**Kick-off: pan-tilt tracking webcam**

Teachers, trainers and presenters who work alone walk out of a fixed camera's picture. We want a small USB webcam that turns its own head to follow them. Plan for 200,000 a year.

**What it must do**
- Follow a speaker 140° to either side, 30° up and 70° down, at 120°/s.
- Visibly look away from the user when it is not in use, and stay so without power.
- Pick up speech in stereo from the front. The drives must not be heard in the recording.
- Show its state by a coloured light on the front.
- Work upright, or on its side for portrait pictures.

**Limits**
- Without its cable it stays inside a 55 mm square and 75 mm of height, wherever the head points.
- Mass: 120 g at most.
- Supply: the computer's USB-C port, 5 V and 4 W in all.

**What it must fit**
- The imaging group's camera module: 16 mm square, 8.7 mm long, 0.6 W.
- A standard USB-C plug.
- A 1/4-20 tripod stud to ISO 1222. An overlong stud must not damage anything inside.
- Steel surfaces, to which it should cling by itself.

**Use and abuse**
- Eight hours a day in rooms of up to 30 °C, handled while it runs.
- Five years of office days, with about 200 sweeps a day.
- People will grab it. It must survive a 50 N push on the middle of the head from the front, the side or above, and 0.5 N·m against either end of each travel.

**Who builds it**
We make small consumer electronics. Our foundry can't cast magnesium, and we don't wind our own motors.

# The design

**What the hand does, and what the motors do**

The following motion asks for very little. I allow 25 g for the arm and 27 g for the head. Turning those 52 g at a gyration radius of about 13 mm up to 120°/s in 0.1 s takes 0.052 × 0.013² × 21 = 0.18 mN·m. Tilting the head alone takes under 0.1 mN·m. The hand is another matter: 0.5 N·m against a stop is over a hundred times either motor's rated torque, and 50 N on the head is about fifty times the camera's weight. So hands size the bearings, shafts and stops, while quietness and smoothness choose the drive.

A small geared servo would have torque to spare. But a hand's 0.5 N·m at a gear of 8 mm pitch radius puts 62 N on one tiny tooth, and the gears would chatter a few centimetres from the microphones. I choose direct drive on both axes: a bought frameless outrunner with 9 slots and 12 poles, on a hollow shaft. A hand simply turns it until it meets a stop.

**One arm or two**

A fork with a motor-sized hub on each side of a 28 mm head would be 28 + 2 × (2.2 + 8.2) = 48.8 mm wide, more than the base. A slim passive second arm would relieve the bearings, but needs a second bore in line with the first and traps the head between the two. I take one arm. Head and hub then span 38.4 mm, and the head goes on from one side. The price is a cantilever on small bearings.

The rest of the layout follows. The head is 28 × 25.2 × 28 mm, so its corner sweeps hypot(14, 12.6) = 18.8 mm about the tilt axis. With 2 mm of clearance over a turntable top at 28.6 mm, the axis lies 49.4 mm above the desk. The head's middle sits 4.3 mm from the pan axis, away from the arm, which makes room for the hub and sets one mass against the other.

**Bearings at their limit**

The head load acts 20.5 mm from the tilt stator's mounting face. The two bearings have their centres at 0.9 and 7.15 mm, so the inner one takes 50 × 19.6 / 6.25 = 157 N. An MF95ZZ is rated at 169 N static. In pan the load acts 34.6 mm above the mounting face, and the upper bearing takes 50 × 33.4 / 5.05 = 331 N; the MF148ZZ is rated at 386 N. Both hold for a push at the middle of the head, with little in hand: 1.5 mm further from the arm, the tilt bearing reaches its rating. Longer bearing tubes would help, but would widen the hub and raise the turntable.

Each shaft is turned in one piece with its rotor disc from 7075-T6, so no joint between the two has to carry the bending. The tilt shaft is 4.98 mm outside and 3.6 mm inside: 50 × 13.35 = 668 N·mm over 8.8 mm³ is 76 MPa, which is easy for an alloy that yields at about 500 MPa. Wave washers of 3.5 N in pan and 2.5 N in tilt take out the play. The pan washer also keeps the bearings seated when someone lifts the camera by its head, since the base weighs only about 0.4 N.

The air gap is 0.2 mm, too fine to trust to castings. One turned aluminium seat therefore carries both bearings and the stator, and the casting only locates that seat, by a pilot, a pin and three screws. Two Hall sensors beside the windings read the rotor's own magnets, because a magnet on the shaft's end would block the cable bore. Their signal repeats every 60°. Pan therefore finds zero by running gently to a stop, and tilt by an inertial sensor in the head.

**Stops**

A 14° lug under the turntable runs between the ends of a 46° block in the base, which leaves 150° each way. At about 17.9 mm radius, 0.5 N·m is 28 N on about 1 mm², or 28 MPa. In tilt, a 20° key in the hub runs in a 200° slot in the rotor's steel yoke, which leaves 90° each way, enough to turn the lens straight down. There the force is 57 N on about 0.5 mm², or some 110 MPa; the key's A380, the softer of the two, yields at about 160 MPa. That is the harder-worked stop, and the reason why the yoke's rim is thickened to 0.85 mm.

**A head that stays put**

There is no brake, so the head must balance. Glass, bezel and camera make it nose-heavy. A brass disc of 12 × 3.7 mm, 3.5 g, sits 7.2 mm behind the axis and gives back 25 g·mm, or 0.25 mN·m. I expect to balance within 0.3 mm, which leaves 0.08 mN·m against the motor's rated 1.8. With the camera on its side, the pan motor holds about 0.5 mN·m of its rated 4.

**Shells and heat**

Four watts in a palm-sized body need a shell that spreads heat, which plain plastic doesn't. Magnesium is ruled out, so base, arm and head shell are die-cast in aluminium A380, with walls of 1.1 to 1.2 mm. At this volume the dies are justified. They ask for draft, and for slides in the arm and head. The faces that take the motor seats are cast with 0.3 mm of stock and milled. The processor's heat crosses a silicone pad into the base's deck: 1.5 mm at 5 W/m·K over 4.4 × 8 mm is 8.5 K/W, so about 10 K at 1.2 W.

The arm is an open channel that carries the leads. A push on the lens face twists it: 50 N × 20 mm over a torsion constant of about 55 mm⁴, with 2.4 mm legs, gives some 45 MPa of shear, which A380 carries, as it yields in shear at about 90 MPa.

The bottom cover is glass-filled PBT, so that the mounting magnets pull through it. Smaller covers are PC-ABS, the bezel and lens surround black PC, and the trim caps blanked aluminium.

**Leads through two turning joints**

Neither axis turns endlessly, so a slip ring would only add noise to the image lanes. The harnesses run through the hollow shafts, lined with PTFE, and twist there. Bonded saddles on both sides of each joint keep the twist out of the plugs. The camera harness has about 23 mm to take up the 150° in pan. Flat ribbons serve the motors and microphones.

The base holds two stacked boards: the main board with processor, temperature sensor and USB-C socket, and the motor board below it. The tripod insert stands in the middle. It is blind, with 6 mm of thread and a floor 7.95 mm deep, because the cable harnesses cross just above it.

**Assembly and service**

Stators and rotors are built aside. The tilt rotor is screwed into the empty head, then camera, heat plate and head board go in from the rear. The head's shaft slides through the hub, and a snap ring closes it. Leads are laid down the open arm before its cover goes on. The turntable enters the base the same way, then microphones and boards follow from below. For service, four screws under the bonded foot open the base. Hub and head have bonded caps, which will probably be spoiled on removal.

**Check against the brief**

- Travel: met, 140° in pan and 30° up, 70° down in tilt, all inside the stops. Speed of 120°/s: motor torque is ample on paper, 0.18 mN·m of the pan motor's 4; to be tested with harness drag.
- Looking away: the travel is met, 90° down. Staying there unpowered rests on the balance, and on enough friction to hold the remaining 0.08 mN·m and the twisted harness; to be tested.
- Room: met. The base is 47 × 44 mm, no corner of the head comes further than 26.2 mm from the pan axis, where 27.5 mm is allowed, and the highest point of its sweep is 68.2 mm, under the 75 mm.
- Mass: met. The specification carries 95.6 g of the permitted 120 g; 25 g for the arm and 27 g for the head leave 43.6 g of it for the base.
- Push of 50 N: met at the middle of the head, at 93 % of the static rating in tilt and 86 % in pan. From the front on the head's outer edge, the same push would put 269 N on the tilt bearing and dent it. A drop on the head can still dent the bearings. That is the price of the single arm.
- 0.5 N·m on the stops: met by the sums above.
- Supply: to be tested. The steady budget is close to 0.8 A, and a motor peak could pass it for a moment. The controller therefore caps the two motors' current so that the whole camera stays within 0.8 A, which may slow the quickest starts.
- Warmth: missed on paper at full power, and my main worry. With about 95 cm² of surface at 10 W/m²·K, a continuous 4 W means some 40 K above the room, so about 70 °C in a room of 30 °C, too hot to handle. The average draw in use is to be measured. A temperature sensor on the main board, beside a boss of the base shell, makes the processor cut its own work and the motors' before the metal passes 51 °C, the burn threshold in ISO 13732-1 for a minute's touch. How far its reading differs from the warmest metal is to be measured, and the limit set by that. By the same sum that leaves 0.095 W/K × 21 K = 2 W, of which camera and processor alone take 1.8 W, so whether it still follows a speaker well has to be tested. The lamps' 0.3 W already goes past the 2 W before a motor turns, so the processor must draw less or the shell gain surface.
- Camera module, USB-C and tripod stud: met. The module has a 16.15 mm pocket, the plug's 8.25 × 2.4 mm shell a 9.4 × 3.5 mm opening, and the stud a blind 1/4-20 thread.
- Clinging to steel: to be tested, since the magnets work through 2.3 mm of cover and foot.
- Drive noise, stereo from two front microphones only 21 mm apart, light, portrait use and five years of twisting harnesses: to be tested. With the camera on its side, the microphones stand one above the other and give no left and right; stereo there needs a third one, off their line.

design.py (build123d, millimetres) builds the pieces and their assembly, and ends with product, the parts list, where each made piece names the folder of its shop programs. Its other words: bodies: what moves as one, the first standing still; joins: how the copies of a body hold; joints: a tree, each at 0 in the pose drawn; stops: copies that meet at the end of a range; cables: drawn only; order: each copy with the way it comes from, and how far; show: about six seconds of the product at work; yearly: how many are made in a year; spec: the ratings, loads, sizes and flows of such a product; drives: what moves each axis; tools: tool points with their payload. Part 1 of 3:

FILE: design.py
"""Pan-tilt tracking webcam: a base, a turntable with one arm and a camera head, on two direct-drive brushless joints."""
import math
from functools import cache
from typing import NamedTuple

from build123d import *


class Cushion(NamedTuple):
    """A rounded square whose sides bulge."""
    width: float
    height: float
    corner_r: float
    side_r: float


class Thread(NamedTuple):
    d: float
    pitch: float


class Spot(NamedTuple):
    """A part's place on a circuit board."""
    x: float
    y: float
    turn: float = 0
    back: bool = False


class Rings(NamedTuple):
    """Fine concentric grooves, by the radius of the first and the last."""
    first: float
    last: float
    pitch: float
    width: float
    depth: float


class Bearing(NamedTuple):
    """A flanged, shielded ball bearing, with its static load rating in newtons."""
    name: str
    bore: float
    d: float
    width: float
    flange_d: float
    flange_t: float
    static_n: float


class Wave(NamedTuple):
    """A wave washer, with its push at the working height."""
    thickness: float
    free: float
    newtons: float


# Draft, stock and fastenings
DRAFT, SKIN_DRAFT, CAST_R = 1.0, 0.5, 0.5
WALL = 1.1
STOCK = 0.3
LEAD_IN, SEAT_LEAD_IN = 0.3, 0.12
M14, M16 = Thread(1.4, 0.3), Thread(1.6, 0.35)
CLEAR_M14, CLEAR_M16 = 1.6, 1.8
SCREW_HEAD_D, SCREW_HEAD_H = 2.5, 0.5
BOSS_W, TAP_DEPTH, COVER_TAP_DEPTH, HEAD_TAP_DEPTH, LIGHT_TAP_DEPTH = 3.0, 2.7, 3.3, 2.9, 1.9
BOARD_T = 0.8

# Base
BASE = Cushion(47, 44, 12.3, 115)
BASE_LEAN, BASE_WALL = 1.6, 1.2
SEAM_Z, EDGE_Z, BASE_TOP_Z = 4.7, 22.0, 24.7
EDGE_H, EDGE_IN = 0.6, 0.3
SHOULDER_D, WELL_D = 39.6, 37.6
MIC_X, MIC_Z, MIC_D, MIC_BEVEL = 10.5, 8.6, 1.3, 0.12
USB_Z, USB_OPENING, USB_BEVEL = 8.3, (9.4, 3.5), 0.3
STEP_Z, MOTOR_WELL_D = 19.9, 26
DECK_Z, PAN_SEAT_Z, PAN_PAD_D = 13.4, 14.8, 23.8
RIBBON_SLOT, RIBBON_SLOT_Y = (5.0, 2.2), 11.2
POCKET_X, POCKET_Z = 10.5, 21.2
COVER_SCREW, POST_Z = (16.1, 14.4), 5.9
MAIN_SCREWS = [(-5, -13), (5, -13), (-8, 16.8), (8, 16.8)]
GIMBAL_SCREWS = [(-19.6, 0), (19.6, 0)]
MIC_PAD_Y, MIC_PAD_W = -19.8, 5.0
STOP_R, STOP_TOP_Z, LUG_ANGLE, LUG_Z = 16.2, 21.2, 14, 20.3

# Bottom cover: its rounded flank as (height, inset)
COVER_FLANK = [(0.6, 2.4), (1.1, 1.5), (1.9, 0.8), (2.8, 0.4), (3.7, 0.12), (SEAM_Z, 0)]
FOOT_INSET, FOOT_T = 2.8, 1.0
FLOOR_Z, LIP_H, LIP_INSET = 2.3, 1.0, (1.3, 2.3)
POST_D, SCREW_SEAT_Z, SCREW_WELL_D = 5.4, 4.6, 3.3
TRIPOD = Thread(6.35, 1.27)  # tripod socket 1/4-20 UNC, ISO 1222
TRIPOD_DEPTH, TRIPOD_CORE_D, TRIPOD_RUN_OUT = 6.0, 5.1, 1.95
INSERT_D, INSERT_FLANGE, INSERT_Z, INSERT_BOSS_D = 8.6, (10, 0.6), 0.3, 12
INSERT_NECK_D, INSERT_DOME_D, INSERT_WALL = 8, 6.6, 0.5
MAGNET_D, MAGNET_H, MAGNET_X = 10, 3, 13
FLUX_PLATE, FLUX_HOLE_D = (37, 11, 0.6), 8.4
RIB_W, MIC_REST_X = 1.2, 6

# Turntable, arm and hub
TABLE_D, TABLE_Z = 36.8, 28.6
SLOT, SLOT_Z, SLOT_BACK_Y = (25, 1.3), 26.45, -11.45
ARM_W, ARM_X, ROOT_R, NECK_R = 11.2, 11.9, 2.0, 2.2
FLARE_R, FLARE_SWEEP_R, FLARE_Z = 6.5, 16, 41.1
TILT_Z, HUB_D, HUB_X, HUB_GAP = 49.4, 21.0, 20.1, 0.25
CAP_D, CAP_T, HUB_BEVEL = 19.4, 0.6, 0.2
HUB_RINGS = Rings(0.3, 9.4, 0.2, 0.17, 0.02)
EDGE_BREAK = 0.15
SKIRT_Z, TABLE_T, TABLE_COVER_T = 21.6, 1.5, 1.0
TABLE_SCREW_R, TABLE_SCREW_ANGLES = 14.3, (90, 202, 338)
TILT_SEAT_X, WEB_X, HUB_BORE_D, HUB_PAD_D = 16.2, 17.6, 18.9, 16.2
CHANNEL_W, CHANNEL_L, CHANNEL_Z, CHANNEL_LID_W, CHANNEL_LID_T = 6.4, 13, 30.2, 7.4, 1.0
DECK_HOLE, DECK_HOLE_X, WEB_WINDOW_W = (3.1, 5.0, 0.8), 14.75, 5.0
GROMMET_WALL, GROMMET_LIP = 0.6, 0.35
KEY_R, KEY_ANGLE, KEY_H, KEY_FLAT = 8.25, 20, 3.9, 7.9
GUIDE_R, GUIDE_Z, GUIDE_ANGLE, GUIDE_SUNK, GUIDE_PLAY = (16.1, 17.15), 25.6, 104, 0.25, 0.08

# Head, in its own frame: z along the lens, y up, the origin on the tilt axis
HEAD = Cushion(28.0, 25.2, 6.5, 48)
HEAD_L, LENS_X = 28, -4.3
BEZEL_L, BEZEL_BAND, BEZEL_IN = 2.0, 0.8, 0.75
RED_INSET, RED_W, RED_T = 1.35, 0.65, 0.5
DISH_INSET, CONE_D, CONE_Z, APERTURE_D = 2.75, 15.9, 11.1, 7.7
DISH = [(12.5, Cushion(21.3, 18.8, 4.6, 36)), (11.6, Cushion(19.1, 17.4, 5.6, 22))]
DISH_RINGS, REAR_RINGS = Rings(4.1, 7.8, 0.2, 0.17, 0.02), Rings(0.45, 14.7, 0.45, 0.24, 0.04)
COLLAR_R, REAR_R, REAR_CAP_INSET = 0.8, 0.4, 0.75
HEAD_WALL, HEAD_DRAFT, SPIGOT_L, GATE_FLAT = 1.15, 0.7, 1.4, 0.35
BULKHEAD_Z, GASKET_D, GASKET_T = (8.4, 10.0), (8, 14), 1.8
SIDE_PAD_X, SIDE_PAD_Z, COLLAR_BORE_D, HEAD_PAD_D = 8.2, -10.5, 18.6, 15.4
CAMERA, CAMERA_Z, CAMERA_PLAY = (16, 6.6), 8.8, 0.15
BARREL_D, BARREL_Z, LENS_D, LENS_Z = 6.8, 10.9, 2.6, 8.9
PLATE_SCREWS, BOARD_SCREWS = [(0, 9.6), (0, -9.6)], [(-4.8, 9.6), (4.8, -9.6)]
PLATE_Z, PLATE_T, PLATE_W, PLATE_EDGE_X = 1.8, 0.6, 11, 7
PLATE_EAR_W, PLATE_EAR_L, PLATE_EAR_R = 3.6, 22, 1
WING_X, WING_Z, WING_R = -11.6, -11.5, 1.2
WEIGHT_D, WEIGHT_H, WEIGHT_Z = 12, 3.7, -7.2
CHIP_PAD, FOAM_PAD, PAD_R = (8, 8, 0.6), (4, 6, 1.5), 0.5

TILT_POSE = 12
PAN_TRAVEL, TILT_TRAVEL = 150, 90

# Boards and what stands on them
MAIN_Z, GIMBAL_Z, LIGHT_Z, HEAD_BOARD_Z, MIC_BOARD_Y = 9.9, 7.9, 24.65, -0.6, -18.7
CABLE_HOLE_D, DOME_HOLE_D, RIBBON_NOTCH = 7, 7.4, (4, 5.6)
HARNESS_SLOT, HARNESS_SLOT_X = (4.8, 2.6), 9.6
HEAD_BOARD_W, HEAD_BOARD_PLAY, TAIL_NOTCH, HARNESS_NOTCH = 13.8, 0.25, (-1.8, 8.9), (5.4, 3.2)
SADDLE, SADDLE_GROOVE, PLUG_PAD = (2.2, 3.4, 1.6), 1.05, (2.4, 6, 1.5)
LIGHT_BOARD_R, LIGHT_BOARD_Y, LIGHT_SCREWS = 16.7, -7.9, [(-9.2, -9.8), (9.2, -9.8)]
LIGHT_TONGUE_W, LIGHT_TONGUE_Y = 4.6, -6.1
MIC_BOARD, MIC_BOARD_Z = (26.6, 6.4), 9.2
SOCKET_PITCH, SOCKET_W, SOCKET_H, MATED_H, PLUG_GRIP = 0.4, 2.2, 0.7, 1.0, 0.04
SIGNAL_WAYS, CAMERA_WAYS = 10, 24
USB_SHELL, USB_MOUTH, USB_FACE_Y = (8.94, 3.2, 10.45), (8.34, 2.56), 21.6  # USB Type-C receptacle, Amphenol 12401610E4-2A
PROCESSOR, CAN, CAN_T = (10, 1.2), (13, 1.8), 0.2
CAN_FOOT_W, CAN_RELIEF = 1.2, 0.3
DECK_PAD, DECK_PAD_AT, CAN_WINDOW = (4.4, 8, 2.0), (-0.9, 0.5), (5.6, 9.2)
PROCESSOR_AT = Spot(-10.2, -1.5)
SENSOR, SENSOR_AT = (1.6, 1.6, 0.6), Spot(11, 16.8)  # beside a boss of the base shell, whose warmth it reads
USB_AT = Spot(0, USB_FACE_Y - USB_SHELL[2] / 2, 0, True)
MAIN_CAMERA_AT, MAIN_STACK_AT, MAIN_MIC_AT = Spot(10, 0.6, 90, True), Spot(13.5, -6, 90, True), Spot(0, -9.2)
GIMBAL_STACK_AT, GIMBAL_ARM_AT, GIMBAL_PAN_AT = Spot(-MAIN_STACK_AT.x, MAIN_STACK_AT.y, 90, True), Spot(15, 0, 90), Spot(0, 7.7)
LIGHT_ARM_AT, LIGHT_TILT_AT = Spot(-0.6, -10), Spot(4.4, -10)
HEAD_HARNESS_AT, HEAD_CAMERA_AT = Spot(1.6, 0, 90), Spot(-3.8, 0, 270)
MIC_SOCKET_AT = Spot(0, 1.3)
BOOT_D, BOOT_H = 4.4, 1.3
ADAPTER_W, ADAPTER_T, ADAPTER_Y, ADAPTER_Z = 13.6, 0.5, (-15.9, -11.2), 6.2
SPRING_T, SPRING_W, SPRING_Z, SPRING_R = 0.25, 2.6, 7.6, 1.0
SPRING_ROOT, SPRING_ANGLE, SPRING_TIP = 3.0, 17, 0.8

# Motors, in their own frame: z from the seat's mounting face toward the rotor, the socket on +y
SLOTS, AIR_GAP, MAGNET_PLAY = 9, 0.2, 0.04
PILOT_L, HUB_L, FLANGE_T, HALL_Z = 1.2, 0.9, 1.7, 2.2
STACK_Z, END_TURN, MAGNET_OVER = 4.4, 0.7, 0.3
STATOR_STEP, HALL_LAND, LEAD_D, LEAD_HOLE_D = 0.3, 0.85, 0.4, 0.5
YOKE_STEP, YOKE_PLAY, YOKE_BEVEL, STOP_WALL = 0.3, 0.03, 0.6, 0.85
TANG_W, TANG_H, TANG_PLAY, TANG_SLOT_IN = 2.4, 0.8, 0.1, 0.2
DISC_GAP, DISC_T, DISC_LIP, SCREW_SINK = 0.2, 1.25, 0.4, (2.8, 0.45)
WAVE_H, CLIP_T, CLIP_WALL, CLIP_GAP = 0.45, 0.35, 0.8, 0.4
GROOVE_W, GROOVE_DEPTH, GROOVE_LAND = 0.4, 0.15, 0.4
SHAFT_PLAY, SEAT_PLAY, PILOT_PLAY = 0.02, 0.02, 0.04
MOTOR_SCREW_ANGLES, LEAD_ANGLES = (30, 150, 270), (230, 270, 310)
PIN_D, PIN_L, PIN_HOLE_D = 1.0, 4, 1.1
SLEEVE_WALL, SLEEVE_OVER, SLEEVE_SLIT = 0.2, 0.2, 0.3


class Motor(NamedTuple):
    """An outrunner on a hollow shaft."""
    bearing: Bearing
    wave: Wave
    cable_d: float
    tube_d: float
    tube_z: float
    stator_d: float
    stack: float
    back: float
    tooth: float
    yoke_d: float
    yoke_wall: float
    lip_d: float
    hub_d: float
    pilot_d: float
    flange_d: float
    flat_y: float
    board_d: float
    seat_screw_r: float
    disc_screw_r: float
    pin_r: float
    stop_rim: float

    @property
    def shaft_d(self):
        return self.bearing.bore

    @property
    def inner_ring_d(self):
        return self.shaft_d + 0.3 * (self.bearing.d - self.shaft_d)

    @property
    def seat_d(self):
        return self.bearing.d + SEAT_PLAY

    @property
    def collar_z(self):
        return self.tube_z + self.bearing.flange_t

    @property
    def wave_z(self):
        return -self.bearing.flange_t - WAVE_H

    @property
    def groove_z(self):
        return self.wave_z - CLIP_T

    @property
    def groove_d(self):
        return self.shaft_d - 2 * GROOVE_DEPTH

    @property
    def end_z(self):
        return self.groove_z - GROOVE_LAND

    @property
    def disc_z(self):
        return self.collar_z + DISC_GAP

    @property
    def height(self):
        return self.disc_z + DISC_T

    @property
    def spigot_r(self):
        return self.yoke_d / 2 - self.yoke_wall - YOKE_STEP

    @property
    def rim_z(self):
        return STACK_Z - MAGNET_OVER - self.stop_rim

    @property
    def coil_r(self):
        return self.tube_d / 2 + self.back + 0.05, self.stator_d / 2 - 0.55

    @property
    def socket(self):
        return Spot(0, self.flat_y + 1.4, 0, True)


# A hand's 50 N on the head puts 331 N on the upper pan bearing and 157 N on the inner tilt bearing, both within their static ratings.
PAN = Motor(Bearing("MF148ZZ", 8, 14, 4, 15.6, 0.8, 386), Wave(0.1, 0.9, 3.5), cable_d=6, tube_d=15.2, tube_z=7.45, stator_d=21.2, stack=3.0, back=0.7, tooth=1.6,
            yoke_d=25.2, yoke_wall=1.0, lip_d=23.2, hub_d=10, pilot_d=17.4, flange_d=23.4, flat_y=8.8, board_d=24.4, seat_screw_r=10.1, disc_screw_r=9, pin_r=10.2, stop_rim=0)
TILT = Motor(Bearing("MF95ZZ", 5, 9, 3, 10.2, 0.6, 169), Wave(0.08, 0.7, 2.5), cable_d=3.6, tube_d=10.2, tube_z=8.05, stator_d=14.6, stack=3.4, back=0.6, tooth=1.3,
             yoke_d=17.8, yoke_wall=0.6, lip_d=17.8, hub_d=7, pilot_d=11.8, flange_d=18.2, flat_y=6, board_d=18.2, seat_screw_r=7.2, disc_screw_r=6.2, pin_r=7.2, stop_rim=0.8)

# Sizes that follow from those above
FRONT_Z = HEAD_L / 2
SHELL_FRONT_Z = FRONT_Z - BEZEL_L
RED_Z = FRONT_Z - RED_T
WINDOW_INSET = RED_INSET + RED_W + 0.05
LEDGE_INSET, LEDGE_Z = RED_INSET + RED_W / 2, RED_Z - 0.6
SPIGOT_INSET = HEAD_WALL + 0.05
FLUX_Z = FLOOR_Z + MAGNET_H
INSERT_FLANGE_Z = FLUX_Z - INSERT_FLANGE[1]
INSERT_L = TRIPOD_DEPTH + TRIPOD_RUN_OUT + INSERT_WALL
CHANNEL_FLOOR_X = WEB_X - WALL
CAN_WALL_L, CAN_WALL_AT = CAN[0] - 1.2, (CAN[0] - CAN_T) / 2
CAN_FEET = [(-CAN_WALL_AT, -5), (-CAN_WALL_AT, 5), (CAN_WALL_AT, -1.5), (CAN_WALL_AT, 4), (-5, -CAN_WALL_AT), (-5, CAN_WALL_AT)]
CEILING_Z = TABLE_Z - TABLE_T
ROTOR_Z = PAN_SEAT_Z + PAN.height
HEAD_SEAT_X = TILT_SEAT_X - TILT.height - LENS_X
COLLAR_X = ARM_X - HUB_GAP - LENS_X
STOP_SLOT_ANGLE = 2 * TILT_TRAVEL + KEY_ANGLE
MIC_BOARD_TOP = MIC_BOARD_Z + MIC_BOARD[1] / 2
COVER_SCREWS = [(i * COVER_SCREW[0], j * COVER_SCREW[1]) for i in (-1, 1) for j in (-1, 1)]

PAN_FRAME = Pos(0, 0, PAN_SEAT_Z)
PAN_ROTOR = PAN_FRAME * Rot(0, 0, 180)
TILT_FRAME = Location(Plane((TILT_SEAT_X, 0, TILT_Z), x_dir=(0, 1, 0), z_dir=(-1, 0, 0)))
TILT_ROTOR = TILT_FRAME * Rot(0, 0, TILT_POSE)
HUB_CAP_FRAME = Pos(HUB_X - CAP_T, 0, TILT_Z) * Rot(0, 90, 0)
HEAD_FRAME = Pos(LENS_X, 0, TILT_Z) * Rot(90 - TILT_POSE, 0, 0)
FLIP = Rot(180, 0, 0)
UP, DOWN = (Align.CENTER, Align.CENTER, Align.MIN), (Align.CENTER, Align.CENTER, Align.MAX)
FROM_FOOT = (Align.CENTER, Align.MIN)


# Outlines and cutters that several pieces use

def slope(length, angle):
    return length * math.tan(math.radians(angle))


def polar(r, angle):
    return r * math.cos(math.radians(angle)), r * math.sin(math.radians(angle))


def cushion_points(shape, inset=0):
    """The first quadrant: middle of the side, start, middle and end of the corner, middle of the top."""
    side, top = Vector(shape.width / 2 - shape.side_r, 0), Vector(0, shape.height / 2 - shape.side_r)
    across = top - side
    centre = (side + top) / 2 + Vector(-across.Y, across.X).normalized() * math.sqrt((shape.side_r - shape.corner_r) ** 2 - across.length ** 2 / 4)
    first, last = (centre - side).normalized(), (centre - top).normalized()
    corner = [centre + way.normalized() * (shape.corner_r - inset) for way in (first, first + last, last)]
    return [(shape.width / 2 - inset, 0), *[(p.X, p.Y) for p in corner], (0, shape.height / 2 - inset)]


def eight_arcs(quadrant, z):
    side, start, middle, end, top = quadrant
    half = [((start[0], -start[1]), side, start), (start, middle, end), (end, top, (-end[0], end[1])), [(-x, y) for x, y in (end, middle, start)]]
    return Face(Wire([Edge.make_three_point_arc(*[(s * x, s * y, z) for x, y in arc]) for s in (1, -1) for arc in half]))


def cushion(shape, inset=0, z=0):
    return eight_arcs(cushion_points(shape, inset), z)


def circle_of_arcs(d, z):
    """A circle divided like a cushion, so that the two loft into each other."""
    return eight_arcs([polar(d / 2, angle) for angle in (0, 29, 43, 57, 90)], z)


def section(points, rounded=()):
    """Half the section of a round piece, from (radius, z); the corners listed get a casting's radius."""
    with BuildSketch(Plane.XZ) as half:
        with BuildLine():
            Polyline(points, close=True)
        make_face()
        for corner in rounded:
            fillet(half.vertices().sort_by_distance(points[corner])[0], CAST_R)
    return half.sketch


def sector(inner_r, outer_r, middle, angle, z):
    first, last = middle - angle / 2, middle + angle / 2
    with BuildSketch(Plane.XY.offset(z)) as outline:
        with BuildLine():
            ThreePointArc(polar(outer_r, first), polar(outer_r, middle), polar(outer_r, last))
            Line(polar(outer_r, last), polar(inner_r, last))
            ThreePointArc(polar(inner_r, last), polar(inner_r, middle), polar(inner_r, first))
            Line(polar(inner_r, first), polar(outer_r, first))
        make_face()
    return outline.sketch


def boss(at, heading, tie, z, width=BOSS_W):
    """The end face of a screw boss, drawn out by tie toward the wall that carries it."""
    with BuildSketch(Plane.XY.offset(z)) as outline:
        with Locations(Vector(at) + Vector(polar(tie / 2, heading))):
            SlotCenterToCenter(tie, width, rotation=heading)
    return outline.sketch


def tapped(thread, depth=TAP_DEPTH):
    """A blind tapped hole down from z = 0, with its run-out."""
    core_r, floor = (thread.d - thread.pitch) / 2, depth + 1.6 * thread.pitch
    with BuildPart() as hole:
        revolve(section([(0, 0), (0, -floor), (core_r, -floor), (core_r, -depth), (thread.d / 2, -depth), (thread.d / 2, 0)]), Axis.Z)
    return hole.part


def ring_radii(pattern):
    return [pattern.first + k * pattern.pitch for k in range(int((pattern.last - pattern.first) / pattern.pitch) + 1)]


def rings(pattern, z):
    """The section of concentric grooves in the face at z."""
    with BuildSketch(Plane.XZ) as grooves:
        with Locations([(r, z) for r in ring_radii(pattern)]):
            Polygon((-pattern.width / 2, 0.01), (0, -pattern.depth), (pattern.width / 2, 0.01), align=None)
    return grooves.sketch


def screw_circle(r):
    return [polar(r, angle) for angle in MOTOR_SCREW_ANGLES]


def base_inset(z):
    return slope(z - SEAM_Z, BASE_LEAN)


def mic_face_y():
    return BASE.side_r - BASE.height / 2 - math.sqrt((BASE.side_r - base_inset(MIC_Z)) ** 2 - MIC_X ** 2)


# Base

def base_room():
    """The hollow under the base shell, round its wells and bosses."""
    ceiling, well_r, motor_r = STEP_Z - WALL, WELL_D / 2 + WALL, MOTOR_WELL_D / 2 + WALL
    with BuildPart() as room:
        loft([cushion(BASE, BASE_WALL + base_inset(z), z) for z in (SEAM_Z - 1, POCKET_Z)])
        revolve(section([(0, DECK_Z), (motor_r - 0.2, DECK_Z), (motor_r, ceiling), (well_r, ceiling), (well_r + 0.1, BASE_TOP_Z), (0, BASE_TOP_Z)], rounded=(1, 2)),
                Axis.Z, mode=Mode.SUBTRACT)
        with Locations((0, 0, ceiling)):
            Box(2 * POCKET_X, BASE.width, POCKET_Z, align=UP, mode=Mode.SUBTRACT)
        feet = [(at, math.degrees(math.atan2(at[1], at[0])), 6, POST_Z, BOSS_W + 0.3) for at in COVER_SCREWS]
        feet += [(at, 90, 6 if at[1] > 0 else 1, MAIN_Z + BOARD_T, BOSS_W) for at in MAIN_SCREWS]
        feet += [(at, 90 - math.copysign(90, at[0]), 4, GIMBAL_Z, BOSS_W) for at in GIMBAL_SCREWS]
        for at, heading, tie, z, width in feet:
            extrude(boss(at, heading, tie, z, width), BASE_TOP_Z - z, taper=-DRAFT, mode=Mode.SUBTRACT)
        # Pads for the microphone boots, and the ribs that make the microphone board's slot
        with BuildSketch(Plane.XY.offset(POST_Z)):
            with Locations([(s * MIC_X, MIC_PAD_Y - 1.5) for s in (-1, 1)]):
                Rectangle(MIC_PAD_W + 2, 3)
            with Locations([(s * (MIC_BOARD[0] / 2 + 0.25 + WALL / 2), MIC_BOARD_Y - 1) for s in (-1, 1)]):
                Rectangle(WALL, 4)
        extrude(amount=BASE_TOP_Z - POST_Z, taper=-DRAFT, mode=Mode.SUBTRACT)
        # The slot's end, which sets the microphones level with their ports
        with BuildSketch(Plane.XY.offset(MIC_BOARD_TOP)):
            with Locations([(s * (MIC_BOARD[0] / 2 - 0.5), MIC_BOARD_Y - 1.2) for s in (-1, 1)]):
                Rectangle(2.4, 3.8)
        extrude(amount=BASE_TOP_Z - MIC_BOARD_TOP, taper=-DRAFT, mode=Mode.SUBTRACT)
    return room.part


@cache
def base_casting():
    with BuildPart() as shell:
        edge = base_inset(EDGE_Z)
        loft([cushion(BASE, 0, SEAM_Z), cushion(BASE, edge, EDGE_Z), cushion(BASE, edge + EDGE_IN, EDGE_Z + EDGE_H), circle_of_arcs(SHOULDER_D, BASE_TOP_Z)], ruled=True)
        well_r, motor_r, pad_r, core_r = WELL_D / 2, MOTOR_WELL_D / 2, PAN_PAD_D / 2, PAN.pilot_d / 2 - STOCK
        revolve(section([(0, DECK_Z), (core_r, DECK_Z), (core_r, PAN_SEAT_Z + STOCK), (pad_r, PAN_SEAT_Z + STOCK), (pad_r, DECK_Z + WALL), (motor_r - 0.2, DECK_Z + WALL),
                         (motor_r, STEP_Z), (well_r - 0.15, STEP_Z), (well_r, BASE_TOP_Z), (0, BASE_TOP_Z)], rounded=(5, 6)), Axis.Z, mode=Mode.SUBTRACT)
        # The pan stop: the turntable's lug meets its two ends
        extrude(sector(STOP_R, well_r + 0.3, 270, 360 - 2 * PAN_TRAVEL - LUG_ANGLE, STEP_Z), STOP_TOP_Z - STEP_Z)
        add(base_room(), mode=Mode.SUBTRACT)
        with BuildSketch(Plane.XY.offset(DECK_Z)):
            with Locations((0, RIBBON_SLOT_Y)):
                SlotOverall(*RIBBON_SLOT)
        extrude(amount=PAN_SEAT_Z + STOCK - DECK_Z, mode=Mode.SUBTRACT)
    return shell.part


def make_base_shell():
    with BuildPart() as shell:
        add(base_casting())
        with Locations(PAN_FRAME):
            Cylinder(PAN_PAD_D / 2 + 0.4, 1, align=UP, mode=Mode.SUBTRACT)
            add(seat_holes(PAN, PAN_SEAT_Z - DECK_Z), mode=Mode.SUBTRACT)
        with Locations([Pos(x, y, POST_Z) * FLIP for x, y in COVER_SCREWS]):
            add(tapped(M16, COVER_TAP_DEPTH), mode=Mode.SUBTRACT)
        with Locations([Pos(x, y, MAIN_Z + BOARD_T) * FLIP for x, y in MAIN_SCREWS] + [Pos(x, y, GIMBAL_Z) * FLIP for x, y in GIMBAL_SCREWS]):
            add(tapped(M14), mode=Mode.SUBTRACT)
        with BuildSketch(Plane.XZ.offset(-MIC_PAD_Y - 0.5)):
            with Locations([(s * MIC_X, MIC_Z) for s in (-1, 1)]):
                Circle(MIC_D / 2)
        extrude(amount=3, mode=Mode.SUBTRACT)
        with Locations([Pos(s * MIC_X, mic_face_y() + MIC_BEVEL + 0.2, MIC_Z) * Rot(90, 0, 0) for s in (-1, 1)]):
            Cone(MIC_D / 2 - 0.2, MIC_D / 2 + 0.6, 0.8, align=UP, mode=Mode.SUBTRACT)
        # Opening for a USB Type-C plug, with its bevel
        face_y = BASE.height / 2 - base_inset(USB_Z)
        for y, grow in ((face_y - 2, 0), (face_y - USB_BEVEL, 0), (face_y + USB_BEVEL, 4 * USB_BEVEL)):
            with BuildSketch(Plane.XZ.offset(-y)):
                with Locations((0, USB_Z)):
                    SlotOverall(USB_OPENING[0] + grow, USB_OPENING[1] + grow)
        loft(ruled=True, mode=Mode.SUBTRACT)
    return shell.part


def seat_holes(motor, thickness):
    """Pilot bore, screw holes and pin hole in the wall that carries a stator seat."""
    pilot_r = motor.pilot_d / 2
    with BuildPart() as holes:
        revolve(section([(0, 0), (0, -thickness), (pilot_r, -thickness), (pilot_r, -LEAD_IN), (pilot_r + LEAD_IN, 0)]), Axis.Z)
        with Locations(screw_circle(motor.seat_screw_r)):
            Cylinder(CLEAR_M14 / 2, thickness, align=DOWN)
        with Locations((motor.pin_r, 0)):
            Cylinder(PIN_HOLE_D / 2, thickness, align=DOWN)
            Cone(PIN_HOLE_D / 2, PIN_HOLE_D / 2 + LEAD_IN, LEAD_IN, align=DOWN)
    return holes.part


def make_bottom_cover():
    bottom_z, lip_z = COVER_FLANK[0][0], SEAM_Z + LIP_H
    with BuildPart() as cover:
        loft([cushion(BASE, inset, z) for z, inset in COVER_FLANK])
        loft([cushion(BASE, LIP_INSET[0], SEAM_Z), cushion(BASE, LIP_INSET[0] + 0.1, lip_z)])
        loft([cushion(BASE, LIP_INSET[1] + 0.8, FLOOR_Z), cushion(BASE, LIP_INSET[1] + 0.1, FLOOR_Z + 0.8), cushion(BASE, LIP_INSET[1], lip_z)], ruled=True, mode=Mode.SUBTRACT)
        extrude(cushion(BASE, FOOT_INSET - 0.1, bottom_z), FOOT_T - bottom_z, mode=Mode.SUBTRACT)
        # Tripod boss with its ribs, magnet pockets, screw posts and the microphone board's rests, at both ends so that the cover fits either way round
        with Locations((0, 0, INSERT_Z)):
            Cone(INSERT_BOSS_D / 2, INSERT_BOSS_D / 2 - 0.1, FLOOR_Z - INSERT_Z, align=UP)
        with Locations((0, 0, FLOOR_Z)):
            Cone(INSERT_BOSS_D / 2 - 0.1, INSERT_BOSS_D / 2 - 0.2, INSERT_FLANGE_Z - FLOOR_Z, align=UP)
        for x, y in [*COVER_SCREWS[2:], (0, BASE.height / 2 - LIP_INSET[1])]:
            with BuildSketch(Plane.XY.offset(FLOOR_Z)):
                Rectangle(2 * math.hypot(x, y) + 1, RIB_W, rotation=math.degrees(math.atan2(y, x)))
            extrude(amount=INSERT_FLANGE_Z - 0.2 - FLOOR_Z, taper=DRAFT)
        with BuildSketch(Plane.XY.offset(FLOOR_Z)):
            with Locations([(i * MIC_REST_X, j * (MIC_BOARD_Y - 0.3)) for i in (-1, 1) for j in (-1, 1)]):
                Rectangle(RIB_W, 2.6)
        extrude(amount=MIC_BOARD_TOP - MIC_BOARD[1] - 0.2 - FLOOR_Z, taper=DRAFT)
        with Locations((0, 0, INSERT_Z)):
            add(insert_blank(), mode=Mode.SUBTRACT)
        with Locations([(s * MAGNET_X, 0, FLOOR_Z) for s in (-1, 1)]):
            Cone(MAGNET_D / 2 + 1.1, MAGNET_D / 2 + 1.0, MAGNET_H / 2, align=UP)
            Cylinder(MAGNET_D / 2 + 0.05, MAGNET_H, align=UP, mode=Mode.SUBTRACT)
        for at in COVER_SCREWS:
            extrude(boss(at, math.degrees(math.atan2(at[1], at[0])), 0.7, FLOOR_Z, POST_D), POST_Z - FLOOR_Z, taper=DRAFT)
        with Locations(COVER_SCREWS):
            Cone(SCREW_WELL_D / 2 + 0.1, SCREW_WELL_D / 2, SCREW_SEAT_Z, align=UP, mode=Mode.SUBTRACT)
            Cylinder(CLEAR_M16 / 2, POST_Z, align=UP, mode=Mode.SUBTRACT)
    return cover.part


def make_foot_pad():
    with BuildPart() as pad:
        extrude(cushion(BASE, FOOT_INSET), FOOT_T)
        Hole(INSERT_BOSS_D / 2 + 0.3)
    return pad.part


def insert_body_outline():
    """From the mouth to the top of the flange."""
    body_r, flange_r, flange_z = INSERT_D / 2, INSERT_FLANGE[0] / 2, INSERT_FLANGE_Z - INSERT_Z
    return [(body_r, 0), (body_r, flange_z), (flange_r, flange_z), (flange_r, FLUX_Z - INSERT_Z)]


def insert_dome_outline():
    """From the closed end down to the flange's rim."""
    dome_r, neck_r, neck_z, flange_top = INSERT_DOME_D / 2, INSERT_NECK_D / 2, TRIPOD_DEPTH + INSERT_WALL, FLUX_Z - INSERT_Z
    return [(dome_r - INSERT_WALL, INSERT_L), (dome_r, INSERT_L - INSERT_WALL), (dome_r, neck_z), (neck_r - LEAD_IN, neck_z), (neck_r, neck_z - LEAD_IN), (neck_r, flange_top),
            (INSERT_FLANGE[0] / 2, flange_top)]


def insert_blank():
    with BuildPart() as blank:
        revolve(section([(0, 0), *insert_body_outline(), *insert_dome_outline()[-2::-1], (0, INSERT_L)]), Axis.Z)
    return blank.part


def make_tripod_insert():
    """Blind, so that too long a stud stops in the brass."""
    with BuildPart() as insert:
        add(insert_blank())
        Cylinder(TRIPOD.d / 2, TRIPOD_DEPTH, align=UP, mode=Mode.SUBTRACT)
        Cylinder(TRIPOD_CORE_D / 2, TRIPOD_DEPTH + TRIPOD_RUN_OUT, align=UP, mode=Mode.SUBTRACT)
    return insert.part


def make_magnet():
    with BuildPart() as magnet:
        Cylinder(MAGNET_D / 2, MAGNET_H, align=UP)
        chamfer(magnet.edges().filter_by(GeomType.CIRCLE), LEAD_IN)
    return magnet.part


def make_flux_plate():
    """It keeps its section round the tripod insert, and lies close under the gimbal board's plugs."""
    with BuildPart() as plate:
        with BuildSketch() as outline:
            SlotOverall(*FLUX_PLATE[:2])
            Circle((FLUX_HOLE_D + FLUX_PLATE[1]) / 2)
            fillet(outline.vertices().filter_by(lambda corner: 1 < abs(corner.X) < MAGNET_X - 1), 1)
            Circle(FLUX_HOLE_D / 2, mode=Mode.SUBTRACT)
        extrude(amount=FLUX_PLATE[2])
    return plate.part


# Motors

def seat_tube_outline(m):
    """From the tube's end over the stator's shoulder and the Hall board's land, which holds its copper off the flange, to the flange's rim."""
    tube_r = m.tube_d / 2
    return [(tube_r - SEAT_LEAD_IN, m.tube_z), (tube_r, m.tube_z - LEAD_IN), (tube_r, STACK_Z), (tube_r + STATOR_STEP, STACK_Z), (tube_r + STATOR_STEP, HALL_Z),
            (tube_r + HALL_LAND, HALL_Z), (tube_r + HALL_LAND, FLANGE_T), (m.flange_d / 2, FLANGE_T), (m.flange_d / 2, 0)]


def seat_pilot_outline(m):
    """From the pilot's end out to the flange's rim."""
    pilot_r = (m.pilot_d - PILOT_PLAY) / 2
    return [(pilot_r - LEAD_IN, -PILOT_L), (pilot_r, LEAD_IN - PILOT_L), (pilot_r, 0), (m.flange_d / 2, 0)]


def seat_recess_outline(m):
    """The recess for the lower bearing's flange, from its mouth inward."""
    recess_r = m.bearing.flange_d / 2 + 0.15
    return [(recess_r, -PILOT_L), (recess_r, 0), (m.seat_d / 2 + SEAT_LEAD_IN, 0), (m.seat_d / 2, LEAD_IN)]


def key_room(m):
    """What seat and Hall board leave free for the hub's stop key."""
    with BuildSketch() as room:
        with Locations((-KEY_FLAT - m.flange_d / 2, 0)):
            Rectangle(m.flange_d, m.flange_d)
    return room.sketch


def stator_seat(m):
    bore_r = m.seat_d / 2
    with BuildPart() as seat:
        revolve(section([*seat_tube_outline(m), *seat_pilot_outline(m)[-2::-1], *seat_recess_outline(m), (bore_r, m.tube_z - LEAD_IN), (bore_r + SEAT_LEAD_IN, m.tube_z)]), Axis.Z)
        with Locations((0, m.flat_y + m.flange_d / 2)):
            Box(m.flange_d, m.flange_d, FLANGE_T, align=UP, mode=Mode.SUBTRACT)
        if m.stop_rim:
            extrude(key_room(m), FLANGE_T, mode=Mode.SUBTRACT)
        with Locations(screw_circle(m.seat_screw_r)):
            Hole(M14.d / 2)
        with Locations((m.pin_r, 0)):
            Hole(PIN_D / 2)
    return seat.part


def yoke_outer_outline(m):
    """From the disc's lip down to the rim, which is thicker where it meets a stop. The pan yoke's bevel clears the light board's screws."""
    outer_r, top_z, rim_r = m.yoke_d / 2, m.height - DISC_LIP, m.yoke_d / 2 - m.yoke_wall + STOP_WALL
    if m.stop_rim:
        return [(outer_r, top_z), (outer_r, m.rim_z + m.stop_rim), (rim_r, m.rim_z + m.stop_rim), (rim_r, m.rim_z)]
    return [(outer_r - YOKE_BEVEL, top_z), (outer_r, top_z - YOKE_BEVEL), (outer_r, m.rim_z)]


def yoke_inner_outline(m):
    """From the rim over the magnet's shoulder to the seat of the disc."""
    bore_r, shoulder_z = m.yoke_d / 2 - m.yoke_wall, STACK_Z + m.stack + MAGNET_OVER
    return [(bore_r + SEAT_LEAD_IN, m.rim_z), (bore_r, m.rim_z + LEAD_IN), (bore_r, shoulder_z), (m.spigot_r, shoulder_z), (m.spigot_r, m.height - DISC_LIP)]


def rotor_yoke(m):
    with BuildPart() as yoke:
        revolve(section([*yoke_outer_outline(m), *yoke_inner_outline(m)]), Axis.Z)
        if m.stop_rim:
            extrude(sector(m.stator_d / 2, m.yoke_d, 180, STOP_SLOT_ANGLE, m.rim_z), m.stop_rim, mode=Mode.SUBTRACT)
            # The tang passes through the disc into the head, and so sets the stops to it
            with BuildSketch(Plane.XY.offset(m.height - DISC_LIP)):
                Circle(m.yoke_d / 2)
                Circle(m.spigot_r, mode=Mode.SUBTRACT)
                Rectangle(TANG_W, m.yoke_d, align=FROM_FOOT, mode=Mode.INTERSECT)
            extrude(amount=DISC_LIP + TANG_H)
    return yoke.part


def shaft_journal_outline(m):
    """From the free end over the collar to the disc's lip, without the snap ring's groove."""
    journal_r, collar_r = (m.shaft_d - SHAFT_PLAY) / 2, m.inner_ring_d / 2 - 0.1
    spigot_r, lip_z = m.spigot_r - YOKE_PLAY / 2, m.height - DISC_LIP
    return [(journal_r - GROOVE_DEPTH, m.end_z), (journal_r, m.end_z + LEAD_IN), (journal_r, m.collar_z), (collar_r, m.collar_z), (collar_r, m.disc_z),
            (spigot_r - SEAT_LEAD_IN, m.disc_z), (spigot_r, m.disc_z + LEAD_IN), (spigot_r, lip_z), (m.lip_d / 2, lip_z), (m.lip_d / 2, m.height)]


def shaft_pilot_outline(m):
    """From the pilot's end out over the mounting face."""
    pilot_r, end_z = (m.hub_d - PILOT_PLAY) / 2, m.height + HUB_L
    return [(pilot_r - LEAD_IN, end_z), (pilot_r, end_z - LEAD_IN), (pilot_r, m.height), (m.lip_d / 2, m.height)]


def hollow_shaft(m):
    """In one piece with the rotor's disc, so that no joint carries the link's bending."""
    bore_r, top_z = m.cable_d / 2, m.height + HUB_L
    bore = [(bore_r + LEAD_IN, top_z), (bore_r, top_z - LEAD_IN), (bore_r, m.end_z + EDGE_BREAK), (bore_r + EDGE_BREAK, m.end_z)]
    with BuildPart() as shaft:
        revolve(section([*shaft_journal_outline(m), *shaft_pilot_outline(m)[-2::-1], *bore]), Axis.Z)
        with BuildSketch(Plane.XY.offset(m.groove_z)):
            Circle(m.shaft_d)
            Circle(m.groove_d / 2, mode=Mode.SUBTRACT)
        extrude(amount=GROOVE_W, mode=Mode.SUBTRACT)
        with Locations([Pos(x, y, m.disc_z) * FLIP for x, y in screw_circle(m.disc_screw_r)]):
            CounterBoreHole(CLEAR_M14 / 2, SCREW_SINK[0] / 2, SCREW_SINK[1], DISC_T)
        if m.stop_rim:
            with BuildSketch(Plane.XY.offset(m.disc_z)):
                SlotCenterPoint((0, m.spigot_r + 1), (0, m.spigot_r - TANG_SLOT_IN), TANG_W + TANG_PLAY)
            extrude(amount=DISC_T, mode=Mode.SUBTRACT)
    return shaft.part


def wave_washer(m):
    """Three waves, at their working height; they press the outer bearing's inner ring, which slides on the shaft."""
    rise = (WAVE_H - m.wave.thickness) / 2
    rims = [Edge.make_spline([(*polar(d / 2, angle), rise + rise * math.cos(math.radians(3 * angle))) for angle in range(0, 360, 10)], periodic=True)
            for d in (m.shaft_d + 0.1, m.inner_ring_d)]
    with BuildPart() as washer:
        extrude(Face.make_surface_from_curves(*rims), m.wave.thickness, dir=(0, 0, 1))
    return washer.part


def snap_ring(m):
    """Its gap lies under an upper crest of the wave washer."""
    with BuildPart() as clip:
        add(ring(m.groove_d, m.groove_d + 2 * CLIP_WALL, CLIP_T))
        with Locations((m.groove_d / 2, 0)):
            Box(m.groove_d, CLIP_GAP, CLIP_T, align=UP, mode=Mode.SUBTRACT)
    return clip.part


def ring(inner_d, outer_d, height):
    with BuildPart() as part:
        Cylinder(outer_d / 2, height, align=UP)
        Hole(inner_d / 2)
    return part.part


def bearing_outer_ring(m):
    """With its flange on z = 0 and both shields."""
    b = m.bearing
    inner_r, outer_r, flange_r = m.inner_ring_d / 2 + 0.05, b.d / 2, b.flange_d / 2
    with BuildPart() as outer:
        revolve(section([(inner_r, 0.15), (outer_r - 0.6, 0.15), (outer_r - 0.6, 0), (flange_r, 0), (flange_r, b.flange_t), (outer_r, b.flange_t), (outer_r, b.width),
                         (outer_r - 0.6, b.width), (outer_r - 0.6, b.width - 0.15), (inner_r, b.width - 0.15)]), Axis.Z)
        add(ball_row(m, 0.03), mode=Mode.SUBTRACT)
    return outer.part


def ball_row(m, play=0):
    """The balls as one ring."""
    ball_r = (m.bearing.d - m.inner_ring_d) / 6
    with BuildPart() as row:
        with Locations((0, 0, m.bearing.width / 2)):
            Torus(m.inner_ring_d / 2 + ball_r / 2, ball_r + play)
    return row.part


def bearing_inner_ring(m):
    with BuildPart() as inner:
        add(ring(m.shaft_d, m.inner_ring_d, m.bearing.width))
        add(ball_row(m))
    return inner.part


def stator_stack(m):
    outer_r = m.stator_d / 2
    with BuildPart() as stack:
        with BuildSketch(Plane.XY.offset(STACK_Z)):
            Circle(outer_r)
            Circle(outer_r - 0.5, mode=Mode.SUBTRACT)
            with PolarLocations(outer_r, SLOTS, LEAD_ANGLES[0] + 180 / SLOTS):
                Rectangle(2, 1, mode=Mode.SUBTRACT)
            with PolarLocations((outer_r - 0.3) / 2, SLOTS, LEAD_ANGLES[0]):
                Rectangle(outer_r - 0.3, m.tooth)
            Circle(m.tube_d / 2 + m.back)
            Circle((m.tube_d + MAGNET_PLAY) / 2, mode=Mode.SUBTRACT)
        extrude(amount=m.stack)
    return stack.part


def lead_points(m):
    return [polar(m.tube_d / 2 + HALL_LAND + 0.6, angle) for angle in LEAD_ANGLES]


def stator_winding(m):
    """Nine coils, their cross-overs and three terminal pins, which pass through the Hall board and set the teeth to its sensors."""
    inner_r, outer_r = m.coil_r
    width, foot_z, tip_z = min(2 * slope(inner_r, 180 / SLOTS) - 0.4, 3 * m.tooth), STACK_Z - END_TURN, HALL_Z - 0.2
    with BuildPart() as coil:
        with BuildSketch(Plane.YZ.offset(inner_r)):
            with Locations((0, STACK_Z + m.stack / 2)):
                RectangleRounded(width, m.stack + 2 * END_TURN, END_TURN + 0.2)
                Rectangle(m.tooth, m.stack, mode=Mode.SUBTRACT)
        extrude(amount=outer_r - inner_r - 0.3)
    with BuildPart() as winding:
        with PolarLocations(0, SLOTS, LEAD_ANGLES[0]):
            add(coil.part)
        with Locations((0, 0, foot_z + 0.1)):
            add(ring(2 * inner_r + 0.8, 2 * inner_r + 1.4, 0.3))
        with Locations([(x, y, tip_z) for x, y in lead_points(m)]):
            Cylinder(LEAD_D / 2, foot_z - tip_z + 0.3, align=UP)
        with Locations([(x, y, HALL_Z + BOARD_T) for x, y in lead_points(m)]):
            Cone(LEAD_D, LEAD_D / 2, 0.4, align=UP)
    return winding.part


def magnet_ring(m):
    with BuildPart() as magnet:
        Cylinder(m.yoke_d / 2 - m.yoke_wall - MAGNET_PLAY / 2, m.stack + 2 * MAGNET_OVER, align=UP)
        chamfer(magnet.edges().filter_by(GeomType.CIRCLE), EDGE_BREAK)
        Hole(m.stator_d / 2 + AIR_GAP)
    return magnet.part


def hall_board(m):
    with BuildPart() as board:
        with BuildSketch():
            Circle(m.board_d / 2)
            Circle(m.tube_d / 2 + STATOR_STEP + 0.05, mode=Mode.SUBTRACT)
            with Locations((m.pin_r, 0)):
                Circle(PIN_HOLE_D / 2, mode=Mode.SUBTRACT)
            with Locations(lead_points(m)):
                Circle(LEAD_HOLE_D / 2, mode=Mode.SUBTRACT)
            if m.stop_rim:
                add(key_room(m), mode=Mode.SUBTRACT)
        extrude(amount=BOARD_T)
    return board.part


def make_pan_seat():
    return stator_seat(PAN)


def make_tilt_seat():
    return stator_seat(TILT)


def make_pan_yoke():
    return rotor_yoke(PAN)


def make_tilt_yoke():
    return rotor_yoke(TILT)


def make_pan_shaft():
    return hollow_shaft(PAN)


def make_tilt_shaft():
    return hollow_shaft(TILT)


def make_pan_hall_board():
    return hall_board(PAN)


def make_tilt_hall_board():
    return hall_board(TILT)


def cable_sleeve(m):
    """It lines the shaft, where the harnesses twist, and is held by a flare at each end."""
    outer_r, top_z = m.cable_d / 2, m.height + HUB_L
    outside = [(outer_r + LEAD_IN, top_z), (outer_r, top_z - LEAD_IN), (outer_r, m.end_z + EDGE_BREAK), (outer_r + EDGE_BREAK + SLEEVE_OVER, m.end_z - SLEEVE_OVER)]
    with BuildPart() as sleeve:
        revolve(section([*outside, *[(r - SLEEVE_WALL, z) for r, z in outside[::-1]]]), Axis.Z)
        with Locations((0, outer_r)):  # the slit lets it curl up to go in
            Box(SLEEVE_SLIT, outer_r, 3 * top_z, mode=Mode.SUBTRACT)
    return sleeve.part


def make_spring_pin():
    with BuildPart() as pin:
        Cylinder(PIN_D / 2, PIN_L, align=UP)
        chamfer(pin.edges().filter_by(GeomType.CIRCLE), 0.1)
        Hole(PIN_D / 2 - 0.2)
        with Locations((PIN_D / 2, 0)):
            Box(PIN_D, 0.1, PIN_L, align=UP, mode=Mode.SUBTRACT)
    return pin.part

def make_screw(thread, length, head_d=SCREW_HEAD_D):
    """A wafer-head screw with a cross recess."""
    with BuildPart() as screw:
        Cylinder(head_d / 2, SCREW_HEAD_H, align=UP)
        fillet(screw.edges().sort_by(Axis.Z)[-1], EDGE_BREAK)
        Cylinder(thread.d / 2, length, align=DOWN)
        chamfer(screw.edges().sort_by(Axis.Z)[0], EDGE_BREAK)
        with Locations([Pos(0, 0, SCREW_HEAD_H) * Rot(0, 0, angle) for angle in (0, 90)]):
            Box(thread.d, 0.35, 0.4, align=DOWN, mode=Mode.SUBTRACT)
    return screw.part


# Turntable and arm

def arm_envelope():
    """The turntable's cylinder, which runs up the arm's outer face and flares out to the hub's rim."""
    height = FLARE_Z + 2 * (FLARE_SWEEP_R + FLARE_R) - SKIRT_Z
    with BuildPart() as envelope:
        with Locations((0, 0, SKIRT_Z)):
            Cone(TABLE_D / 2, TABLE_D / 2 - slope(height, SKIN_DRAFT), height, rotation=(0, 0, 180), align=UP)
        with Locations(Plane.YZ * Pos(0, FLARE_Z + FLARE_SWEEP_R)):
            Cylinder(FLARE_SWEEP_R, 2 * HUB_X, rotation=(0, 0, 90), align=UP)
        fillet(envelope.edges().filter_by(GeomType.BSPLINE), FLARE_R)
    return envelope.part


def light_slot(play=0):
    with BuildPart() as slot:
        with BuildSketch(Plane.XZ.offset(TABLE_D)):
            with Locations((0, SLOT_Z)):
                SlotOverall(SLOT[0] - play, SLOT[1] - play)
        extrude(amount=-TABLE_D - SLOT_BACK_Y)
    return slot.part


def table_room():
    """The hollow under the turntable, round its bosses."""
    inner_r = TABLE_D / 2 - WALL
    with BuildPart() as room:
        revolve(section([(0, SKIRT_Z), (inner_r, SKIRT_Z), (inner_r - 0.1, CEILING_Z), (0, CEILING_Z)]), Axis.Z)
        feet = [(polar(PAN.disc_screw_r, angle + 180), angle, PAN.disc_screw_r - PAN.hub_d / 2 - BOSS_W / 2 + 0.5, ROTOR_Z - STOCK) for angle in MOTOR_SCREW_ANGLES]
        feet += [(polar(TABLE_SCREW_R, angle), angle, 4, SKIRT_Z + TABLE_COVER_T) for angle in TABLE_SCREW_ANGLES]
        for at, heading, tie, z in feet:
            extrude(boss(at, heading, tie, z), TABLE_Z - z, taper=-DRAFT, mode=Mode.SUBTRACT)
        with Locations([(x, y, LIGHT_Z + BOARD_T - STOCK) for x, y in LIGHT_SCREWS]):
            Cone(BOSS_W / 2, BOSS_W / 2 + 0.1, BOSS_W, align=UP, mode=Mode.SUBTRACT)
        add(deck_hole())
    return room.part


def deck_hole():
    """The cables' way from the turntable up into the arm."""
    with BuildPart() as hole:
        with BuildSketch(Plane.XY.offset(CEILING_Z)):
            with Locations((DECK_HOLE_X, 0)):
                RectangleRounded(*DECK_HOLE)
        extrude(amount=CHANNEL_Z - CEILING_Z)
    return hole.part


@cache
def arm_casting():
    inner_face, floor_x = Plane.YZ.offset(ARM_X), CHANNEL_FLOOR_X
    with BuildPart() as arm:
        with BuildSketch(inner_face) as side:
            with Locations((0, TILT_Z)):
                Circle(HUB_D / 2)
                Rectangle(ARM_W, TILT_Z - CEILING_Z, align=(Align.CENTER, Align.MAX))
            fillet(side.vertices().filter_by_position(Axis.Y, TABLE_Z, TILT_Z - 1), NECK_R)
        extrude(amount=HUB_X - ARM_X, taper=SKIN_DRAFT)
        with Locations((0, 0, SKIRT_Z)):
            Box(3 * HUB_X, 3 * HUB_X, TABLE_Z - SKIRT_Z, align=UP)
        roots = arm.edges().filter_by_position(Axis.Z, TABLE_Z - 0.01, TABLE_Z + 0.01).filter_by_position(Axis.X, ARM_X + 1, HUB_X - 1)
        fillet(roots, ROOT_R)
        add(arm_envelope(), mode=Mode.INTERSECT)
        add(table_room(), mode=Mode.SUBTRACT)
        add(light_slot(), mode=Mode.SUBTRACT)
        # The pan stop: this lug of the skirt meets the ends of a block in the base
        extrude(sector(TABLE_D / 2 - WALL, TABLE_D / 2, 90, LUG_ANGLE, LUG_Z), SKIRT_Z - LUG_Z)
        # The hub: motor room, web with its pad, and cable room
        bore_r, pad_r, core_r = HUB_BORE_D / 2, HUB_PAD_D / 2, TILT.pilot_d / 2 - STOCK
        hub = [(0, ARM_X), (bore_r, ARM_X), (bore_r - 0.1, floor_x), (pad_r, floor_x), (pad_r, TILT_SEAT_X - STOCK), (core_r, TILT_SEAT_X - STOCK), (core_r, WEB_X),
               (bore_r - 0.2, WEB_X), (bore_r - 0.1, HUB_X), (0, HUB_X)]
        with BuildSketch(Plane.XY.offset(TILT_Z)):
            with BuildLine():
                Polyline([(x, r) for r, x in hub], close=True)
            make_face()
        revolve(axis=Axis((0, 0, TILT_Z), (1, 0, 0)), mode=Mode.SUBTRACT)
        # The tilt stop: the ends of the slot in the rotor's yoke meet this key
        extrude(TILT_FRAME * sector(KEY_R, bore_r + 0.1, 180, KEY_ANGLE, KEY_H), KEY_H + WALL, dir=(1, 0, 0), taper=-DRAFT)
        # Cable channel, the ledge for its cover, and the window in the web
        for depth in (0, floor_x - ARM_X):
            with BuildSketch(inner_face.offset(depth)):
                with Locations((0, CHANNEL_Z)):
                    RectangleRounded(CHANNEL_W - 2 * slope(depth, 2 * DRAFT), CHANNEL_L, CAST_R, align=FROM_FOOT)
        loft(mode=Mode.SUBTRACT)
        with BuildSketch(inner_face):
            with Locations((0, CHANNEL_Z)):
                RectangleRounded(CHANNEL_LID_W, CHANNEL_L, 2 * CAST_R, align=FROM_FOOT)
        extrude(amount=CHANNEL_LID_T, mode=Mode.SUBTRACT)
        with BuildSketch(inner_face):
            with Locations((0, TILT_Z)):
                Rectangle(WEB_WINDOW_W, bore_r - 0.45, align=(Align.CENTER, Align.MAX))
        extrude(amount=WEB_X - ARM_X, mode=Mode.SUBTRACT)
    return arm.part


def rotor_screws():
    return [(-x, -y) for x, y in screw_circle(PAN.disc_screw_r)]


def table_screws():
    return [polar(TABLE_SCREW_R, angle) for angle in TABLE_SCREW_ANGLES]


def hub_bevel():
    """The cutter's path round the hub's end, from the cap's seat."""
    inner_r, reach = hub_end_r() - HUB_BEVEL, 0.6
    with BuildPart() as bevel:
        revolve(section([(inner_r - 0.1, CAP_T + 0.1), (inner_r + reach, CAP_T - reach), (inner_r + 2 * reach + 0.1, CAP_T + 0.1)]), Axis.Z)
    return bevel.part


def hub_end_r():
    return HUB_D / 2 - slope(HUB_X - ARM_X, SKIN_DRAFT)


def make_arm():
    with BuildPart() as arm:
        add(arm_casting())
        with Locations((0, 0, ROTOR_Z)):
            Cylinder(PAN.disc_screw_r + 2, 1, align=DOWN, mode=Mode.SUBTRACT)
            Cylinder(PAN.hub_d / 2, HUB_L + LEAD_IN, align=UP, mode=Mode.SUBTRACT)
            Cone(PAN.hub_d / 2 + LEAD_IN, PAN.hub_d / 2, LEAD_IN, align=UP, mode=Mode.SUBTRACT)
        with Locations([Pos(x, y, ROTOR_Z) * FLIP for x, y in rotor_screws()] + [Pos(x, y, SKIRT_Z + TABLE_COVER_T) * FLIP for x, y in table_screws()]):
            add(tapped(M14), mode=Mode.SUBTRACT)
        with Locations([Pos(x, y, LIGHT_Z + BOARD_T) * FLIP for x, y in LIGHT_SCREWS]):
            Cylinder(BOSS_W / 2 + 0.5, 1, align=UP, mode=Mode.SUBTRACT)
            add(tapped(M14, LIGHT_TAP_DEPTH), mode=Mode.SUBTRACT)
        with Locations(TILT_FRAME):
            Cylinder(HUB_PAD_D / 2 + 0.05, 1, align=UP, mode=Mode.SUBTRACT)
            add(seat_holes(TILT, WEB_X - TILT_SEAT_X), mode=Mode.SUBTRACT)
        with Locations(HUB_CAP_FRAME):
            Cylinder(CAP_D / 2, 1, align=UP, mode=Mode.SUBTRACT)
            add(hub_bevel(), mode=Mode.SUBTRACT)
    return arm.part


def make_table_cover():
    outer_r = TABLE_D / 2 - WALL - 0.1
    with BuildPart() as cover:
        add(ring(PAN.yoke_d + 0.4, 2 * outer_r, TABLE_COVER_T))
        with Locations(table_screws()):
            Hole(CLEAR_M14 / 2)
    return cover.part


def make_light_guide():
    height = CEILING_Z - GUIDE_PLAY / 2 - GUIDE_Z
    with BuildPart() as guide:
        with Locations((0, 0, GUIDE_Z)):
            add(ring(2 * GUIDE_R[0], TABLE_D - 2 * GUIDE_SUNK, height + 1))
        add(light_slot(GUIDE_PLAY), mode=Mode.INTERSECT)
        extrude(sector(*GUIDE_R, 270, GUIDE_ANGLE, GUIDE_Z), height)
    return guide.part


def make_cable_grommet():
    """It lines the hole in the turntable, with a lip above and one below."""
    (width, length, corner_r), height = DECK_HOLE, CHANNEL_Z - CEILING_Z
    with BuildPart() as grommet:
        with BuildSketch():
            RectangleRounded(*DECK_HOLE)
        extrude(amount=height)
        with BuildSketch(Plane.XY.offset(-GROMMET_WALL), Plane.XY.offset(height)):
            RectangleRounded(width, length + 2 * GROMMET_LIP, corner_r)
        extrude(amount=GROMMET_WALL)
        with BuildSketch():
            RectangleRounded(width - 2 * GROMMET_WALL, length - 2 * GROMMET_WALL, 0.5)
        extrude(amount=2 * height, both=True, mode=Mode.SUBTRACT)
        for end in (0, -1):
            chamfer(grommet.faces().sort_by(Axis.Z)[end].inner_wires()[0].edges(), 0.25)
    return grommet.part


def make_channel_cover():
    """It lies along y, with its face on z = 0, and ends under the collar, so that it goes on after the leads are laid."""
    length = TILT_Z - CHANNEL_Z - 0.05
    with BuildPart() as cover:
        with BuildSketch():
            RectangleRounded(CHANNEL_LID_W - 0.1, CHANNEL_L, 2 * CAST_R, align=FROM_FOOT)
            with Locations((0, length)):
                Circle(HUB_D / 2, mode=Mode.SUBTRACT)
        extrude(amount=CHANNEL_LID_T)
        with Locations([(s * (CHANNEL_W / 2 - 0.55), 4.5, CHANNEL_LID_T) for s in (-1, 1)]):
            Box(0.9, 7, 0.8, align=UP)
    return cover.part


def hub_cap_blank():
    with BuildPart() as blank:
        Cylinder(CAP_D / 2 - 0.05, CAP_T, align=UP)
    return blank.part


def make_hub_cap():
    with BuildPart() as cap:
        add(hub_cap_blank())
        revolve(rings(HUB_RINGS, CAP_T), Axis.Z, mode=Mode.SUBTRACT)
    return cap.part


# Head

def head_rear_room():
    """The hollow behind the bulkhead, round the side pad and the bosses."""
    floor_z = BULKHEAD_Z[0]
    with BuildPart() as room:
        loft([cushion(HEAD, HEAD_WALL, -FRONT_Z), cushion(HEAD, HEAD_WALL + slope(floor_z + FRONT_Z, HEAD_DRAFT), floor_z)])
        # The camera's pocket, with its lead-in
        for z, lead_in in ((floor_z, LEAD_IN), (floor_z + LEAD_IN, 0), (CAMERA_Z, 0)):
            with BuildSketch(Plane.XY.offset(z)):
                size = CAMERA[0] + CAMERA_PLAY + 2 * lead_in
                RectangleRounded(size, size, 1.2 + lead_in)
        loft(ruled=True)
        with BuildSketch(Plane.XY.offset(SIDE_PAD_Z)):
            with Locations((SIDE_PAD_X + 0.3, 0)):
                Rectangle(HEAD.width, 2 * HEAD.height, align=(Align.MIN, Align.CENTER))
        extrude(amount=FRONT_Z - SIDE_PAD_Z, taper=-DRAFT, mode=Mode.SUBTRACT)
        for screws, z in ((PLATE_SCREWS, PLATE_Z), (BOARD_SCREWS, HEAD_BOARD_Z)):
            for at in screws:
                extrude(boss(at, math.copysign(90, at[1]), 3, z, BOSS_W - 0.3), FRONT_Z - z, taper=-DRAFT, mode=Mode.SUBTRACT)
    return room.part
